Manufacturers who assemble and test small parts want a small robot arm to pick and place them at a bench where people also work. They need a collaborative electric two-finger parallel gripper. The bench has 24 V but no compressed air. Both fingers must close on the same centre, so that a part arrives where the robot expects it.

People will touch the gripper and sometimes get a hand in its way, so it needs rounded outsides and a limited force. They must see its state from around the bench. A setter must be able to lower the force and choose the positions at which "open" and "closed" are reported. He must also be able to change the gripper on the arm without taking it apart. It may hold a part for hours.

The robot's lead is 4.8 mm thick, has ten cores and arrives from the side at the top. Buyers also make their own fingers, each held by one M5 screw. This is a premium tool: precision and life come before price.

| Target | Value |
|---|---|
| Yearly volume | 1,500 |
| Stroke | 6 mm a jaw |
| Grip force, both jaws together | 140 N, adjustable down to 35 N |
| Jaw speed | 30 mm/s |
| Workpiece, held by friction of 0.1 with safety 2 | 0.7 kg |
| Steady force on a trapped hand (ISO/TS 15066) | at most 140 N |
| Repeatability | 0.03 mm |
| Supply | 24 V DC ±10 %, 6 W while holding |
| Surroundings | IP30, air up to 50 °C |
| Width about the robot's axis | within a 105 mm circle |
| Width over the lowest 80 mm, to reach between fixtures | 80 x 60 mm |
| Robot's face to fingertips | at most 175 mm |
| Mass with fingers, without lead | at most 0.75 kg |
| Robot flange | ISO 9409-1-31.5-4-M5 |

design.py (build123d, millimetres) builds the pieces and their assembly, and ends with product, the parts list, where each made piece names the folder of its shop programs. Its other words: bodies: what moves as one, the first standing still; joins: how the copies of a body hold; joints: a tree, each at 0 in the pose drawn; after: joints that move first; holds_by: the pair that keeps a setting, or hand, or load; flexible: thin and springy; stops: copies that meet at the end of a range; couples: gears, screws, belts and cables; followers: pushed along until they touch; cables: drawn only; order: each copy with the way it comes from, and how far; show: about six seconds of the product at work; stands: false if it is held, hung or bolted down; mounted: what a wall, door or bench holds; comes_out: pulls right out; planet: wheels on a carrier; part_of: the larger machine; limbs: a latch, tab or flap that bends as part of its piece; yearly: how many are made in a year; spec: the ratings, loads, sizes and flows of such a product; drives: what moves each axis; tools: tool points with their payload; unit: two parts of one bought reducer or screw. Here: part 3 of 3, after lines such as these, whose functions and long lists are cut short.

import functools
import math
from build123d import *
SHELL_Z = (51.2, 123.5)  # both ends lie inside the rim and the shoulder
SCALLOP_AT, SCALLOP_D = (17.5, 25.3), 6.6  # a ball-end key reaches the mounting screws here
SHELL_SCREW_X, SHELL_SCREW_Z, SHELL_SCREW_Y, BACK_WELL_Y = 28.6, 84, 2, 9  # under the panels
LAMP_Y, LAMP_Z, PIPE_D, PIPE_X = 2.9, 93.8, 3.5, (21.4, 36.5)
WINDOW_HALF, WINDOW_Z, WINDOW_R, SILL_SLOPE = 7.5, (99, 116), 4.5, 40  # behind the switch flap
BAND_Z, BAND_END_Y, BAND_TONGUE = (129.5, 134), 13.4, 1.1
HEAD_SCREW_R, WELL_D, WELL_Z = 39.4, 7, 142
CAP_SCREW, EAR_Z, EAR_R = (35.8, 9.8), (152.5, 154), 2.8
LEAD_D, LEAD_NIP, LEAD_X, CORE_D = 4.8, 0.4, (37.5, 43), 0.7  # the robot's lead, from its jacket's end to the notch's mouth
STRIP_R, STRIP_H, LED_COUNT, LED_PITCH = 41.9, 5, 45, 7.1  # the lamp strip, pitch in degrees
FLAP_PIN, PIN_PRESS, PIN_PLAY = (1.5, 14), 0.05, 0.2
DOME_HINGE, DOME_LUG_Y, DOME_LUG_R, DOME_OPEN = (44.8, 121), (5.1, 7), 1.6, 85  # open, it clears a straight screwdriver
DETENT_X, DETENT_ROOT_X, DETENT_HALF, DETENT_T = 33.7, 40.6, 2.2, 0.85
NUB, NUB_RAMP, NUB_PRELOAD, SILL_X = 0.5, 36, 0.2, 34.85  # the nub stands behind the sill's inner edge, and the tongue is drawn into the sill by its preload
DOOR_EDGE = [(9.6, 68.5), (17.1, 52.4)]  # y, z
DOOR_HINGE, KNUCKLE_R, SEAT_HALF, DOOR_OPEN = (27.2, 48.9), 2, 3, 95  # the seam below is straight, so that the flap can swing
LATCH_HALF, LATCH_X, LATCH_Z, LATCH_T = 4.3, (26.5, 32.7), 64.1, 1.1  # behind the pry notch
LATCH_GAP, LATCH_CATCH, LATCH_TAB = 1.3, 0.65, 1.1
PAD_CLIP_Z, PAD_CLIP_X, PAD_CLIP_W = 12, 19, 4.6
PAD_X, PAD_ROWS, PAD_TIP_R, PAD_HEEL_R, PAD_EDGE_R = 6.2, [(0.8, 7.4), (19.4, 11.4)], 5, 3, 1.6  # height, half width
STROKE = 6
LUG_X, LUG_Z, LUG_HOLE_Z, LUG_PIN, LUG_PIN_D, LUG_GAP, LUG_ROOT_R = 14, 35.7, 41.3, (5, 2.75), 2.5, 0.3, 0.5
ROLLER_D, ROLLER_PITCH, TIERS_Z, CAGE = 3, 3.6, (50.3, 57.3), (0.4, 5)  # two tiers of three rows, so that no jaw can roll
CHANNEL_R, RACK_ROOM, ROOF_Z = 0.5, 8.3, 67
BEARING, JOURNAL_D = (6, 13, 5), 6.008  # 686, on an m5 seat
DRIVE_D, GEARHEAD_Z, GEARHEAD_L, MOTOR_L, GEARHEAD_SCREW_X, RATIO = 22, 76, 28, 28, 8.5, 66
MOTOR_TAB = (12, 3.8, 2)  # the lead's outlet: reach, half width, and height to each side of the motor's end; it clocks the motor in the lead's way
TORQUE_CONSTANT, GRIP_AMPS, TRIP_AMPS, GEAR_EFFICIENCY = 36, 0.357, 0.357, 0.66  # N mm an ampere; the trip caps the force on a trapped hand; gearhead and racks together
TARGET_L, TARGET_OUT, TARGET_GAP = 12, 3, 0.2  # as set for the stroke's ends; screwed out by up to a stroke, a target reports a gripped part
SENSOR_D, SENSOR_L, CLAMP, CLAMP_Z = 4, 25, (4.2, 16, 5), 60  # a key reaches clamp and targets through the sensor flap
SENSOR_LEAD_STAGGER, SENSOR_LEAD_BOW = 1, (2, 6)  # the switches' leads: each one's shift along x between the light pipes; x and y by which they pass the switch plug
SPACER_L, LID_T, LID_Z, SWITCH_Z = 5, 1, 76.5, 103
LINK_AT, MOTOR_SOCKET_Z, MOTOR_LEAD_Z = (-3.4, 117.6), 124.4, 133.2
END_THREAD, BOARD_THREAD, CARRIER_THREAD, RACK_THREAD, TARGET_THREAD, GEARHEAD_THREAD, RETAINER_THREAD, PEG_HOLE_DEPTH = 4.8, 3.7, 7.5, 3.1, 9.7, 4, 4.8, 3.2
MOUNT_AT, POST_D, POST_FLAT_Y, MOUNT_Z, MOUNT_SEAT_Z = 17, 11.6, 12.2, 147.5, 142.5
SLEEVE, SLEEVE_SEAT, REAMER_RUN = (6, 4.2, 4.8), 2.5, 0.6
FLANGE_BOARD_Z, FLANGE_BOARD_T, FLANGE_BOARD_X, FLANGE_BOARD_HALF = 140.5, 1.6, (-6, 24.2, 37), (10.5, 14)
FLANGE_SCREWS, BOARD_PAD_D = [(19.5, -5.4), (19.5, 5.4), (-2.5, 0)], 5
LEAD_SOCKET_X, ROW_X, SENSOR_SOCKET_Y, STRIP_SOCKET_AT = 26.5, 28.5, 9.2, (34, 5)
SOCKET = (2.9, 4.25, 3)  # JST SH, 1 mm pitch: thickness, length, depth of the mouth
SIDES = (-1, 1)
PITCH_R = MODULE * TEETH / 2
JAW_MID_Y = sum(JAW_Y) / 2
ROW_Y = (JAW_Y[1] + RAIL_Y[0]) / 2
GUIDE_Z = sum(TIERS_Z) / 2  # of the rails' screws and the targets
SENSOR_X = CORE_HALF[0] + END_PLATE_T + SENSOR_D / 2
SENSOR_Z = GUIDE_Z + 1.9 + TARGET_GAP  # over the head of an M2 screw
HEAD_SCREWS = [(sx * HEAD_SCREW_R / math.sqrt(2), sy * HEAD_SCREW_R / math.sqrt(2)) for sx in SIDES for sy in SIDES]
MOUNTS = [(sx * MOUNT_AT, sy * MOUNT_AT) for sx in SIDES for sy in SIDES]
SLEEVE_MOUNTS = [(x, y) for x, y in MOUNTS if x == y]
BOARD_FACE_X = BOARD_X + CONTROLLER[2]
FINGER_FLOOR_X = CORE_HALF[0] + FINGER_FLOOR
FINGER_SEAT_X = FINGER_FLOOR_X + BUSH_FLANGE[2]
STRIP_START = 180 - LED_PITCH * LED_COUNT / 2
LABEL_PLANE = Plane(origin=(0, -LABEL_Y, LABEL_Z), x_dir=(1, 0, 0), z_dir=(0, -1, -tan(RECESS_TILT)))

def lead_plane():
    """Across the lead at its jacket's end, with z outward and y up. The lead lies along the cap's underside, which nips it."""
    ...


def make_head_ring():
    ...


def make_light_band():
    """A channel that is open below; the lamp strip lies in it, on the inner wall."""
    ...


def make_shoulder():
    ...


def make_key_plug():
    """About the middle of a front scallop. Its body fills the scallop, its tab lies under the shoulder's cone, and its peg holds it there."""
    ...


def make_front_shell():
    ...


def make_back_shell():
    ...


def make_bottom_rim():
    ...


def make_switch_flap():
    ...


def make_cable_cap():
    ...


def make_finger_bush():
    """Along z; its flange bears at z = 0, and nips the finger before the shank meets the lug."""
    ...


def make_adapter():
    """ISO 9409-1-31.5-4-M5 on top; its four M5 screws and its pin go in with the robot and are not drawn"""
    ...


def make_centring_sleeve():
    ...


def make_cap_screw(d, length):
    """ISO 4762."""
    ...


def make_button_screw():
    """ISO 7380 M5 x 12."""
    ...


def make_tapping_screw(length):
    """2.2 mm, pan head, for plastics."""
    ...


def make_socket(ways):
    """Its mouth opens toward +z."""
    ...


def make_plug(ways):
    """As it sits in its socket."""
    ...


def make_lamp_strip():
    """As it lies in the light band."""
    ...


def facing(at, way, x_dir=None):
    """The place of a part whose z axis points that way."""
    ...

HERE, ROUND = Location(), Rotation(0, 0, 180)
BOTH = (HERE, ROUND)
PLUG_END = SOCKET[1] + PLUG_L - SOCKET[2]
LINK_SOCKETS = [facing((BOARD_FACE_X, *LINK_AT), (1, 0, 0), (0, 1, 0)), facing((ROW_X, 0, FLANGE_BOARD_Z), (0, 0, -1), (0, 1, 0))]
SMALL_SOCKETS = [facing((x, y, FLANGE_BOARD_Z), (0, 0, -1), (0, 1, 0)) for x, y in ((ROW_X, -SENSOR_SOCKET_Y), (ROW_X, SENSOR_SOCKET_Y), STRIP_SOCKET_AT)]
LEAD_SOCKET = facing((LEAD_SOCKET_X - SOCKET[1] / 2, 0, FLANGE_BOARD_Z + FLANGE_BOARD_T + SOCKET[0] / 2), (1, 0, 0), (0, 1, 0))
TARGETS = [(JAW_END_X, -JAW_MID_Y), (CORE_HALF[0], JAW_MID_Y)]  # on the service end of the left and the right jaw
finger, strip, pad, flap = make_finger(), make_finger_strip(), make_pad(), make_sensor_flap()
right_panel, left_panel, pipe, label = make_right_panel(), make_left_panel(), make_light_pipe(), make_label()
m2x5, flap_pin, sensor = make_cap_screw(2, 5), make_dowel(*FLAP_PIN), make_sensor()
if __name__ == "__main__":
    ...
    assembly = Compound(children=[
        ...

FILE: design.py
        *[Pos(x, y, FLANGE_BOARD_Z + FLANGE_BOARD_T) * m2x5 for x, y in FLANGE_SCREWS],  # Board screw
        LEAD_SOCKET * make_socket(10),  # Lead socket-1
        LEAD_SOCKET * make_plug(10),  # Lead plug-1
        *[at * make_socket(6) for at in LINK_SOCKETS],  # Link socket
        *[at * make_plug(6) for at in LINK_SOCKETS],  # Link plug
        *[at * make_socket(3) for at in SMALL_SOCKETS],  # Small socket
        *[at * make_plug(3) for at in SMALL_SOCKETS],  # Small plug
        *[Pos(x, y, MOUNT_Z - SLEEVE_SEAT) * make_centring_sleeve() for x, y in SLEEVE_MOUNTS],  # Centring sleeve
        Pos(0, 0, MOUNT_Z) * make_adapter(),  # Adapter-1
        *[facing((x, y, MOUNT_SEAT_Z), (0, 0, -1)) * make_cap_screw(4, 14) for x, y in MOUNTS],  # Mounting screw
        HERE * make_head_ring(),  # Head ring-1
        HERE * make_light_band(),  # Light band-1
        Pos(0, 0, sum(BAND_Z) / 2) * make_lamp_strip(),  # Lamp strip-1
        HERE * make_shoulder(),  # Shoulder-1
        *[Pos(x, y, WELL_Z) * make_tapping_screw(13) for x, y in HEAD_SCREWS],  # Head screw
        *[at * Pos(s * SCALLOP_AT[0], -SCALLOP_AT[1], 0) * make_key_plug() for at in BOTH for s in SIDES],  # Key plug
        HERE * make_cable_cap(),  # Cable cap-1
        *[Pos(CAP_SCREW[0], s * CAP_SCREW[1], EAR_Z[1]) * make_tapping_screw(6.5) for s in SIDES],  # Cap screw
        HERE * make_front_shell(),  # Front shell-1
        HERE * make_back_shell(),  # Back shell-1
        *[facing((s * SHELL_SCREW_X, -SHELL_SCREW_Y, SHELL_SCREW_Z), (0, -1, 0)) * make_tapping_screw(9.5) for s in SIDES],  # Shell screw
        *[facing((PIPE_X[0], s * LAMP_Y, LAMP_Z), (1, 0, 0)) * pipe for s in SIDES],  # Light pipe
        *[at * LABEL_PLANE.location * label for at in BOTH],  # Label
        *[at * right_panel for at in BOTH],  # Right panel
        *[at * left_panel for at in BOTH],  # Left panel
        HERE * make_bottom_rim(),  # Bottom rim-1
        *[at * flap for at in BOTH],  # Sensor flap
        *[at * facing((DOOR_HINGE[0], -FLAP_PIN[1] / 2, DOOR_HINGE[1]), (0, 1, 0)) * flap_pin for at in BOTH],  # Flap pin
        HERE * make_switch_flap(),  # Switch flap-1
        facing((DOME_HINGE[0], -FLAP_PIN[1] / 2, DOME_HINGE[1]), (0, 1, 0)) * flap_pin,  # Flap pin-3
        *[at * finger for at in reversed(BOTH)],  # Finger
        *[at * pad for at in reversed(BOTH)],  # Pad
        *[at * strip for at in reversed(BOTH)],  # Finger strip
        *[facing((s * FINGER_FLOOR_X, 0, LUG_HOLE_Z), (s, 0, 0), (0, s, 0)) * make_finger_bush() for s in SIDES],  # Finger bush
        *[facing((s * FINGER_SEAT_X, 0, LUG_HOLE_Z), (s, 0, 0)) * make_button_screw() for s in SIDES],  # Finger screw
    ])


def copies(name, *numbers):
    return [f"{name}-{k}" for k in numbers]


def put(names, way, travel, **more):
    return {"put": [names] if isinstance(names, str) else names, "from": list(way), "travel": travel, **more}


def first(name):
    return {"put": [name]}


def made(folder, material, finish, **more):
    return {"folder": folder, "material": material, "finish": finish, **more}


def connector(name, grams):
    return {"bought": name, "material": "PA6", "finish": "ivory plastic", "grams": grams}


def gear_motor(finish, grams, **more):
    return {"bought": f"brushless gear motor 22 mm, 24 V, 26 ohm, 36 mN m/A, 16 mN m, Hall sensors, planetary gearbox {RATIO}:1", "material": "steel", "finish": finish, "grams": grams, **more}


def jaw_body(k):
    return [f"{name}-{k}" for name in ("Base jaw", "Rack", "Finger", "Pad", "Finger strip", "Finger bush", "Finger screw")] + copies("Rack screw", 2 * k - 1, 2 * k)


X, Y, Z, MINUS_X, MINUS_Y, MINUS_Z = (1, 0, 0), (0, 1, 0), (0, 0, 1), (-1, 0, 0), (0, -1, 0), (0, 0, -1)
BLUE, PALE, WHITE = "#2b3c58 plastic", "#dcdcdc plastic", "#f4f4f4 plastic"
GRIP_FORCE, PEAK_FORCE = (round(amps * TORQUE_CONSTANT * RATIO * GEAR_EFFICIENCY / PITCH_R) for amps in (GRIP_AMPS, TRIP_AMPS))  # both 140 N, the sum of the two jaws
JAW_SPEED = 30  # mm/s, at 4,700 rpm of the motor
LATCH_TURN, DETENT_TURN = 8, 9
TARGET_NAMES, TARGET_PITCH = ("closed target", "open target"), 0.4
LATCH_ROOT = (LATCH_X[0] + LATCH_T / 2, LATCH_Z + LATCH_T + LATCH_GAP / 2)
DOOR_NAMES, JAW_NAMES = ("sensor flap", "far flap"), {-1: "left jaw", 1: "right jaw"}
ROWS = [(f"{side} {tier} rollers", (s, z)) for side, s in zip(("front", "back"), SIDES) for tier, z in zip(("lower", "upper"), TIERS_Z)]
PLUG_Z = FLANGE_BOARD_Z - PLUG_END
LEAD_WAY_OUT = lead_plane().z_dir
LEAD_ENDS = [lead_plane().origin + LEAD_WAY_OUT * ((x - LEAD_X[0]) / LEAD_WAY_OUT.X) for x in LEAD_X]
LEAD_PLUG_END = LEAD_SOCKET.position + Vector(PLUG_END, 0)
STRIP_END = Vector(STRIP_R + 0.15, 0, sum(BAND_Z) / 2).rotate(Axis.Z, STRIP_START)

product = {
    "name": "Collaborative electric parallel gripper, size 40",
    "yearly": 1500,
    "part_of": "robot arm",
    "stands": False,
    "mounted": ["Adapter-1"],
    "pieces": {
        "Head ring": made("head_ring", "PA6-GF30", BLUE),
        "Light band": made("light_band", "PC", "#7fc62a plastic"),
        "Shoulder": made("shoulder", "PA6-GF30", BLUE),
        "Front shell": made("front_shell", "PA6-GF30", PALE),
        "Back shell": made("back_shell", "PA6-GF30", PALE),
        "Right panel": made("right_panel", "PA6", BLUE),
        "Left panel": made("left_panel", "PA6", BLUE),
        "Bottom rim": made("bottom_rim", "PA6-GF30", BLUE),
        "Sensor flap": made("sensor_flap", "PA6", BLUE),
        "Switch flap": made("switch_flap", "PA6", BLUE),
        "Light pipe": made("light_pipe", "PC", "clear"),
        "Label": made("label", "PET", "#0b3d6e plastic"),
        "Cable cap": made("cable_cap", "aluminium 6061-T6", "anodised aluminium"),
        "Finger": made("finger", "PA6-GF30", WHITE),
        "Finger strip": made("finger_strip", "PA6", WHITE),
        "Finger bush": made("finger_bush", "free-cutting steel 11SMnPb30", "zinc steel"),
        "Pad": made("pad", "PA6", "#333335 plastic"),
        "Core housing": made("core_housing", "aluminium 6061-T6", "anodised aluminium"),  # masked on top, where it meets the carrier
        "Base jaw": made("base_jaw", "case-hardening steel 16MnCr5", "blackened steel"),
        "Guide rail": made("guide_rail", "case-hardening steel 16MnCr5", "blackened steel"),
        "Gib": made("gib", "steel C45", "blackened steel"),
        "Rack": made("rack", "case-hardening steel 16MnCr5", "steel"),
        "Pinion": made("pinion", "case-hardening steel 16MnCr5", "steel"),
        "Bearing retainer": made("bearing_retainer", "stainless steel 304", "stainless steel"),
        "End plate": made("end_plate", "stainless steel 304", "stainless steel"),
        "Controller lid": made("controller_lid", "stainless steel 304", "stainless steel"),
        "Sensor clamp": made("sensor_clamp", "aluminium 5052-H32", "aluminium"),
        "Switch plug": made("switch_plug", "rubber NBR", "black rubber"),
        "Key plug": made("key_plug", "rubber NBR", "black rubber"),
        "Controller board": made("controller_board", "FR4", "green plastic"),
        "Flange board": made("flange_board", "FR4", "green plastic"),
        "Carrier": made("carrier", "aluminium 6061-T6", "aluminium"),  # bare, as it earths the core
        "Adapter": made("adapter", "aluminium 6061-T6", "aluminium"),
        "Centring sleeve": made("centring_sleeve", "stainless steel 303", "stainless steel"),
        "Motor stator": gear_motor("black paint", 44),
        "Motor rotor": gear_motor("steel", 14),
        "Gearhead case": gear_motor("steel", 32, threads=[{"male": False, "d": 2, "pitch": 0.4, "from": [s * GEARHEAD_SCREW_X, 0, 0], "to": [s * GEARHEAD_SCREW_X, 0, GEARHEAD_THREAD]} for s in SIDES]),
        "Gearhead output": gear_motor("steel", 24),
        "Bearing inner ring": {"bought": "BEARING 686"},
        "Bearing outer ring": {"bought": "BEARING 686"},
        "Circlip": {"bought": "shaft circlip DIN 471 6 x 0.7, groove 5.7 x 0.8", "material": "spring steel", "finish": "blackened spring steel", "grams": 0.143, "flexible": True},
        "Roller row": {"bought": "crossed roller cage, 9 rollers of 3 mm", "material": "hardened steel", "finish": "steel", "grams": 1.7},
        "Middle roller row": {"bought": "crossed roller cage, 8 rollers of 3 mm", "material": "hardened steel", "finish": "steel", "grams": 1.6},
        "Inductive switch": {"bought": "inductive proximity switch 4 mm, 24 V, PNP, with lead", "material": "stainless steel", "finish": "stainless steel", "grams": 3},
        "Lamp strip": {"bought": "flexible LED strip 5 mm, red and green, 24 V 1.2 W", "material": "polyimide", "finish": "white plastic", "grams": 2, "flexible": True},
        "Lead socket": connector("JST SH socket, 10 ways, side entry, 1 A a pin", 0.2),
        "Lead plug": connector("JST SH plug, 10 ways", 0.1),
        "Motor socket": connector("JST SH socket, 8 ways, side entry, 1 A a pin", 0.2),
        "Motor plug": connector("JST SH plug, 8 ways", 0.1),
        "Link socket": connector("JST SH socket, 6 ways, top entry, 1 A a pin", 0.15),
        "Link plug": connector("JST SH plug, 6 ways", 0.1),
        "Small socket": connector("JST SH socket, 3 ways, top entry, 1 A a pin", 0.1),
        "Small plug": connector("JST SH plug, 3 ways", 0.05),
        "Lid spacer": {"bought": "round spacer M2 x 5, bore 2.2, outside 4, nylon", "material": "pa6", "finish": "natural white nylon", "grams": 0.05},
        "Carrier pin": {"bought": "ISO2338 3x8"},
        "Flap pin": {"bought": "grooved pin ISO 8740 1.5 x 14", "material": "stainless steel", "finish": "stainless steel", "grams": 0.19},
        **{name: {"bought": "ISO4762 M2x5"} for name in ("Retainer screw", "End plate screw", "Board screw")},
        "Rail screw": {"bought": "ISO4762 M2.5x6"},
        "Rack screw": {"bought": "ISO4762 M2x4"},
        "Target screw": {"bought": "socket cap screw M2 x 12 with a polyamide locking patch, DIN 267-28", "material": "steel", "finish": "zinc steel", "grams": 0.4, "threads": [{"male": True, "d": 2, "pitch": TARGET_PITCH, "from": [0, 0, 0], "to": [0, 0, -TARGET_L]}]},
        "Lid screw": {"bought": "ISO4762 M2x10"},
        "Clamp screw": {"bought": "ISO4762 M2x8"},
        "Gearhead screw": {"bought": "ISO4762 M2x12"},
        "Carrier screw": {"bought": "ISO10642 M3x10"},
        "Mounting screw": {"bought": "ISO4762 M4x14"},
        "Finger screw": {"bought": "ISO7380 M5x12", "finish": "zinc steel"},
        "Head screw": {"bought": "TAPPING 2.2x13"},
        "Shell screw": {"bought": "TAPPING 2.2x9.5"},
        "Cap screw": {"bought": "TAPPING 2.2x6.5"},
    },
    "bodies": {
        "frame": ["Core housing-1"],  # with the middle rows, whose cages stand still between the jaws while their rollers turn
        "left jaw": jaw_body(1),
        "right jaw": jaw_body(2),
        "pinion": ["Pinion-1", "Gearhead output-1", "Circlip-1", "Bearing inner ring-1"],
        "rotor": ["Motor rotor-1"],
        **{name: [f"Roller row-{k}"] for k, (name, _) in enumerate(ROWS, 1)},
        **{name: [f"Target screw-{k}"] for k, name in enumerate(TARGET_NAMES, 1)},
        "switch flap": ["Switch flap-1", "Flap pin-3"],
        **{name: [f"Sensor flap-{k}", f"Flap pin-{k}"] for k, name in enumerate(DOOR_NAMES, 1)},
    },

    # Machine screws go in with threadlocker, but for those of the fingers, the adapter and the targets. Raceways and teeth are greased.
    # The bearing's outer ring slides into its seat, and the retainer holds it against the shoulder; the gearhead's shaft is the pinion's second support.
    "joins": [
        ["Bearing inner ring-1", "Pinion-1", "press"],
        ["Circlip-1", "Pinion-1", "snap"],
        *[[f"Carrier pin-{k}", "Core housing-1", "press"] for k in (1, 2)],
        ["Switch plug-1", "Controller lid-1", "snap"],
        *[[socket, "Controller board-1", "solder"] for socket in ("Motor socket-1", "Link socket-1")],
        *[[socket, "Flange board-1", "solder"] for socket in ("Lead socket-1", "Link socket-2", *copies("Small socket", 1, 2, 3))],
        *[[f"{kind} plug-{k}", f"{kind} socket-{k}", "press"] for kind, count in (("Lead", 1), ("Motor", 1), ("Link", 2), ("Small", 3)) for k in range(1, count + 1)],  # friction locks that a hand undoes
        ["Lamp strip-1", "Light band-1", "glue"],
        *[[f"{name}-{k}", shell, how] for k, shell in enumerate(("Front shell-1", "Back shell-1"), 1) for name, how in (("Right panel", "snap"), ("Left panel", "snap"), ("Light pipe", "press"), ("Label", "glue"))],
        *[["Bottom rim-1", shell, "snap"] for shell in ("Front shell-1", "Back shell-1")],
        *[[f"Flap pin-{k}", f"Sensor flap-{k}", "press"] for k in (1, 2)],
        ["Flap pin-3", "Switch flap-1", "press"],
        *[[f"Key plug-{k}", "Shoulder-1", "press"] for k in (1, 2, 3, 4)],
        *[[f"{name}-{k}", f"Finger-{k}", "snap"] for name in ("Pad", "Finger strip") for k in (1, 2)],
    ],
    "joints": [
        {"name": "left jaw", "type": "slide", "on": "frame", "moves": "left jaw", "at": [0, -JAW_MID_Y, GUIDE_Z], "axis": X, "range": [0, STROKE]},
        {"name": "right jaw", "type": "slide", "on": "frame", "moves": "right jaw", "at": [0, JAW_MID_Y, GUIDE_Z], "axis": MINUS_X, "range": [0, STROKE]},
        {"name": "pinion", "type": "hinge", "on": "frame", "moves": "pinion", "at": [0, 0, ROOF_Z + BEARING[2] / 2], "axis": Z},
        {"name": "rotor", "type": "hinge", "on": "frame", "moves": "rotor", "at": [0, 0, GEARHEAD_Z + GEARHEAD_L + MOTOR_L / 2], "axis": Z},
        *[{"name": name, "type": "slide", "on": "frame", "moves": name, "at": [0, s * ROW_Y, z], "axis": [-s, 0, 0], "range": [0, STROKE / 2]} for name, (s, z) in ROWS],
        # Each target sets its switch's point anywhere along the stroke, and stays set by its locking patch
        *[{"name": name, "type": "screw", "on": JAW_NAMES[s], "moves": name, "at": [x, y, GUIDE_Z], "axis": X, "pitch": TARGET_PITCH, "range": [0, 360 * (TARGET_L - TARGET_OUT + 0.2) / TARGET_PITCH], "comes_out": True, "after": {"left jaw": STROKE * (s > 0)}} for name, s, (x, y) in zip(TARGET_NAMES, SIDES, TARGETS)],
        {"name": "switch flap", "type": "hinge", "on": "frame", "moves": "switch flap", "at": [DOME_HINGE[0], 0, DOME_HINGE[1]], "axis": MINUS_Y, "range": [0, DOME_OPEN], "holds_by": ["Switch flap-1", "Front shell-1"]},
        # With fingers fitted, the sensor flaps clear them only while the jaws are closed
        *[{"name": name, "type": "hinge", "on": "frame", "moves": name, "at": [s * DOOR_HINGE[0], 0, DOOR_HINGE[1]], "axis": [0, s, 0], "range": [0, DOOR_OPEN], "after": {"left jaw": STROKE, f"{name} latch": LATCH_TURN}, "holds_by": [f"Sensor flap-{k}", "Front shell-1"]} for k, (name, s) in enumerate(zip(DOOR_NAMES, (1, -1)), 1)],
    ],
    "limbs": [
        {"name": "detent", "of": "Switch flap-1", "box": [[DETENT_X - 0.5, -DETENT_HALF - 0.1, WINDOW_Z[0] - NUB - 0.1], [DETENT_ROOT_X - 1, DETENT_HALF + 0.1, WINDOW_Z[0] + 1]], "at": [DETENT_ROOT_X - 1, 0, WINDOW_Z[0] - NUB + DETENT_T / 2], "axis": Y, "range": [0, DETENT_TURN]},
        *[{"name": f"{name} latch", "of": f"Sensor flap-{k}", "box": [[LATCH_X[0] - 0.1, -LATCH_HALF - 0.1, LATCH_ROOT[1]], [LATCH_X[1] + LATCH_TAB + 0.1, LATCH_HALF + 0.1, DOOR_EDGE[0][1] + 1]], "at": [s * LATCH_ROOT[0], 0, LATCH_ROOT[1]], "axis": [0, s, 0], "range": [0, LATCH_TURN]} for k, (name, s) in enumerate(zip(DOOR_NAMES, (1, -1)), 1)],
    ],
    "followers": [{"joint": "detent", "between": ["detent", "Front shell-1"], "toward": -1}],
    "stops": [
        {"joint": "left jaw", "at": 0, "between": ["Base jaw-1", "End plate-2"]},
        {"joint": "left jaw", "at": STROKE, "between": ["Base jaw-1", "End plate-1"]},
        {"joint": "right jaw", "at": 0, "between": ["Base jaw-2", "End plate-1"]},
        {"joint": "right jaw", "at": STROKE, "between": ["Base jaw-2", "End plate-2"]},
        {"joint": "switch flap", "at": DOME_OPEN, "between": ["Switch flap-1", "Shoulder-1"]},
        *[{"joint": name, "at": DOOR_OPEN, "between": [f"Sensor flap-{k}", "Bottom rim-1"]} for k, name in enumerate(DOOR_NAMES, 1)],
    ],
    "couples": [
        {"follows": "pinion", "drive": "left jaw", "ratio": math.degrees(1 / PITCH_R), "between": ["Pinion-1", "Rack-1"]},
        {"follows": "right jaw", "drive": "pinion", "ratio": math.radians(PITCH_R), "between": ["Rack-2", "Pinion-1"]},
        {"follows": "rotor", "drive": "pinion", "ratio": RATIO, "between": ["Motor rotor-1", "Gearhead output-1"], "unit": True},
        # Each outer cage rolls between its rail and its jaw at half the jaw's speed; its rollers have no hinges of their own
        *[{"follows": name, "drive": JAW_NAMES[s], "ratio": 0.5, "between": [f"Roller row-{k}", f"Base jaw-{1 + (s > 0)}"], "friction": True, "planet": True} for k, (name, (s, _)) in enumerate(ROWS, 1)],
    ],
    # The one motor drives both jaws through the pinion; the ratings are their sum, stated at the left jaw
    "drives": [{"joint": "left jaw", "by": ["Motor stator-1", "Motor rotor-1"], "rated": GRIP_FORCE, "peak": PEAK_FORCE, "speed": JAW_SPEED, "brake": False}],
    "tools": [{"on": "Pad-1", "at": [-PAD_X, 0, PAD_CLIP_Z - 3], "payload_kg": 0.7}],
    # Rails: 24 V from the robot at the lead socket (two pins a pole; 0.2 A for the full grip, 0.05 A for the band, 2 A at most), through fuse and diode on the flange board;
    #   3.3 V, 30 mA, from the controller's step-down converter for its processor and the Hall sensors.
    # Motor and Hall sensors: the controller's three-phase bridge, over the 8-way ribbon. At 0.357 A through the shunt its comparator cuts the pulse short, whatever
    #   the processor does. A thermistor beside the motor lets the processor lower the current, and then shut down, when it runs hot. There is no brake.
    #   The processor counts the Hall steps, and slows the jaws to a third of their speed just before each end plate.
    # Controller: supply and the inputs "open" and "close" over the 6-way link. The robot's stop circuit cuts the 24 V.
    # Inductive switches (closed in front, open behind): 24 V and their outputs over 3-way leads. Lamp strip: two transistors on the flange board.
    "cables": [
        # The robot's lead is drawn as far as the notch's mouth
        {"d": LEAD_D, "finish": "black rubber", "through": [["frame", list(end), list(LEAD_WAY_OUT)] for end in LEAD_ENDS]},
        *[{"d": CORE_D, "finish": "grey plastic", "through": [["frame", list(LEAD_PLUG_END + (0, k - 4.5)), X], ["frame", list(lead_plane().from_local_coords((0.7 * (k // 2 - 2), 0.8 * (k % 2 - 0.5)))), list(LEAD_WAY_OUT)]]} for k in range(10)],
        {"d": 0.8, "finish": "grey plastic", "through": [["frame", [MOTOR_TAB[0], 0, MOTOR_LEAD_Z], X], ["frame", [BOARD_FACE_X + SOCKET[0] / 2, 0, MOTOR_SOCKET_Z - SOCKET[1] / 2 + PLUG_END], MINUS_Z]]},
        {"d": 2, "finish": "black rubber", "through": [["frame", [ROW_X, 0, PLUG_Z], MINUS_Z], ["frame", [ROW_X, LINK_AT[0] / 3, LINK_AT[1] + 8], [0, -0.2, -1]], ["frame", [BOARD_FACE_X + PLUG_END, *LINK_AT], MINUS_X]]},
        # The switches' leads rise one behind the other in the plane of the shells' seam, so that the light pipes close in beside them and draw off freely
        *[{"d": 1.6, "finish": "black rubber", "through": [["frame", [SENSOR_X, s * JAW_MID_Y, SENSOR_Z + SENSOR_L], Z], ["frame", [SENSOR_X + s * SENSOR_LEAD_STAGGER, 0, LAMP_Z - 1], Z], ["frame", [SENSOR_X + SENSOR_LEAD_BOW[0], s * SENSOR_LEAD_BOW[1], SWITCH_Z], [0.3, s * 0.7, 1]], ["frame", [ROW_X, s * SENSOR_SOCKET_Y, WINDOW_Z[1]], Z], ["frame", [ROW_X, s * SENSOR_SOCKET_Y, PLUG_Z], Z]]} for s in SIDES],
        *[{"d": 0.7, "finish": f"{colour} plastic", "through": [["frame", list(STRIP_END + (0, 0, 1.5 * k)), [0.3, -1, 0]], ["frame", [STRIP_R - 0.5, STRIP_SOCKET_AT[1] + 2 + k, BAND_Z[0] - 1.5 + k], [0, -0.6, -1]], ["frame", [STRIP_R - 4, STRIP_SOCKET_AT[1] + k, SHELL_Z[1] + 1.8], MINUS_X], ["frame", [STRIP_SOCKET_AT[0], STRIP_SOCKET_AT[1] + k, PLUG_Z], Z]]} for k, colour in enumerate(("black", "red", "green"), -1)],
    ],
    "order": [
        first("Core housing-1"),
        put(["Gearhead case-1", "Gearhead output-1", "Motor stator-1", "Motor rotor-1"], Z, 80),
        put(copies("Gearhead screw", 1, 2), MINUS_Z, 35),
        {"group": "pinion", "steps": [first("Pinion-1"), put(["Bearing inner ring-1", "Bearing outer ring-1"], Z, 10), put("Circlip-1", Z, 5)]},
        put("@pinion", MINUS_Z, 30),
        put("Bearing retainer-1", MINUS_Z, 20),
        put(copies("Retainer screw", 1, 2), MINUS_Z, 25),
        put(copies("Guide rail", 1, 2), MINUS_Z, 15),
        put(copies("Rail screw", 1, 2, 3), MINUS_Y, 12),
        put(copies("Rail screw", 4, 5, 6), Y, 12),  # left slack until the gib is set
        put("End plate-2", MINUS_X, 8),
        put(copies("End plate screw", 3, 4), MINUS_X, 10),
        # The left jaw goes in along the end plate, and the right one along the left one's lug, which times the racks
        *[step for k in (1, 2) for step in (
            {"group": f"jaw {k}", "steps": [first(f"Base jaw-{k}"), put(f"Rack-{k}", Z, 8), put(copies("Rack screw", 2 * k - 1, 2 * k), Z, 10)]}, put(f"@jaw {k}", MINUS_Z, 32))],
        put([*copies("Roller row", 1, 2, 3, 4), *copies("Middle roller row", 1, 2)], X, 42),
        put("Gib-1", X, 38),  # pushed in until the jaws have no play
        put("End plate-1", X, 8),
        put(copies("End plate screw", 1, 2), X, 10),
        put(copies("Target screw", 1, 2), X, 20),
        {"group": "controller", "steps": [first("Controller board-1"), put(["Motor socket-1", "Link socket-1"], X, 6)]},
        put("@controller", X, 15),
        put("Motor plug-1", Z, 14),
        put(copies("Lid spacer", 1, 2), X, 10),
        put("Controller lid-1", X, 12),
        put(copies("Lid screw", 1, 2), X, 14),
        put(["Switch plug-1", "Link plug-1"], X, 12),
        put(copies("Inductive switch", 1, 2), X, 10),
        put("Sensor clamp-1", X, 8),
        put("Clamp screw-1", X, 16),
        put(copies("Carrier pin", 1, 2), Z, 10),
        put("Carrier-1", Z, 10),
        put(copies("Carrier screw", 1, 2, 3, 4), Z, 20),
        {"group": "flange board", "steps": [first("Flange board-1"), put("Lead socket-1", Z, 6), put(["Link socket-2", *copies("Small socket", 1, 2, 3)], MINUS_Z, 6)]},
        put("@flange board", Z, 15),
        put(copies("Board screw", 1, 2, 3), Z, 14),
        put(["Link plug-2", *copies("Small plug", 1, 2)], MINUS_Z, 8),
        put("Lead plug-1", X, 10),  # passed through the head ring's notch, and plugged on the open board
        put("Head ring-1", Z, 25),
        put("Cable cap-1", Z, 12),
        put(copies("Cap screw", 1, 2), Z, 12),
        {"group": "band", "steps": [first("Light band-1"), put("Lamp strip-1", MINUS_Z, 8)]},
        put("@band", MINUS_Z, 105),
        put("Small plug-3", MINUS_Z, 8),
        put(copies("Centring sleeve", 1, 2), Z, 15),
        put("Adapter-1", Z, 15),  # on site it goes on the robot first, and a ball-end key runs the captive screws in through the scallops, leaning 28 degrees at first and 22 when it tightens them
        put(copies("Mounting screw", 1, 2, 3, 4), MINUS_Z, 35),
        *[step for k, name, way in ((1, "Front", MINUS_Y), (2, "Back", Y)) for step in (
            {"group": f"{name} shell", "steps": [first(f"{name} shell-1"), put(f"Light pipe-{k}", MINUS_X, 8), put(f"Label-{k}", way, 6)]},
            {"put": [f"@{name} shell"], "path": [[0, 8 * way[1], 0], [0, 0, -5], [0, 35 * way[1], 0]]})],  # its chutes pass under the band
        put(copies("Shell screw", 1, 2), MINUS_Y, 35),
        *[put([f"Right panel-{k}", f"Left panel-{k}"], way, 22) for k, way in ((1, MINUS_Y), (2, Y))],
        put("Shoulder-1", MINUS_Z, 105),
        put(copies("Head screw", 1, 2, 3, 4), Z, 30),
        put(copies("Key plug", 1, 2, 3, 4), MINUS_Z, 20),  # on site they go in after the mounting screws are tight
        put("Switch flap-1", X, 16),
        put("Flap pin-3", Y, 22),
        *[{"group": name, "steps": [first(f"Sensor flap-{k}"), put(f"Flap pin-{k}", Y, 26)]} for k, name in enumerate(DOOR_NAMES, 1)],
        *[{"put": [f"@{name}"], "path": [[0, 0, -1], [15 * s, 0, 0]]} for name, s in zip(DOOR_NAMES, (1, -1))],  # they come hanging open in the rim's seats, and are shut afterwards
        put("Bottom rim-1", MINUS_Z, 26),
        *[step for k, way, back in ((1, MINUS_X, X), (2, X, MINUS_X)) for step in (
            {"group": f"finger {k}", "steps": [first(f"Finger-{k}"), put(f"Pad-{k}", back, 14)]}, put(f"@finger {k}", way, 20), put(f"Finger bush-{k}", way, 14), put(f"Finger screw-{k}", way, 20), put(f"Finger strip-{k}", way, 14))],
    ],
    "show": [
        {"light": True, "seconds": 0.5},
        {"move": {"left jaw": STROKE}, "seconds": 1},
        {"move": {"left jaw": 0}, "seconds": 1},
        {"move": {"left jaw": STROKE}, "seconds": 0.6},
        {"move": {"sensor flap latch": LATCH_TURN}, "seconds": 0.2},
        {"move": {"switch flap": DOME_OPEN, "sensor flap": 80}, "seconds": 1},
        {"move": {"switch flap": 0, "sensor flap": 0}, "seconds": 1},
        {"move": {"sensor flap latch": 0}, "seconds": 0.2},
        {"move": {"left jaw": 0}, "seconds": 0.8},
    ],
    "spec": {
        "grams": 680,
        "size": [93.8, 90.2, None],
        "volts": 24,
        "watts": 6,
        "ip": 30,
        "mates": [["Adapter-1", "PCD 31.5"], ["Base jaw-1", "M5"]],
        "work": [{"drive": "left jaw", "by": "motor", "out": "right jaw", "travel": STROKE, "newtons": GRIP_FORCE / 2, "rated": GRIP_FORCE}],
        "loads": [{"on": f"Pad-{k}", "newtons": GRIP_FORCE / 2, "way": [s, 0, 0], "at": [s * PAD_X, 0, PAD_CLIP_Z - 3]} for k, s in enumerate(SIDES, 1)],
    },
}
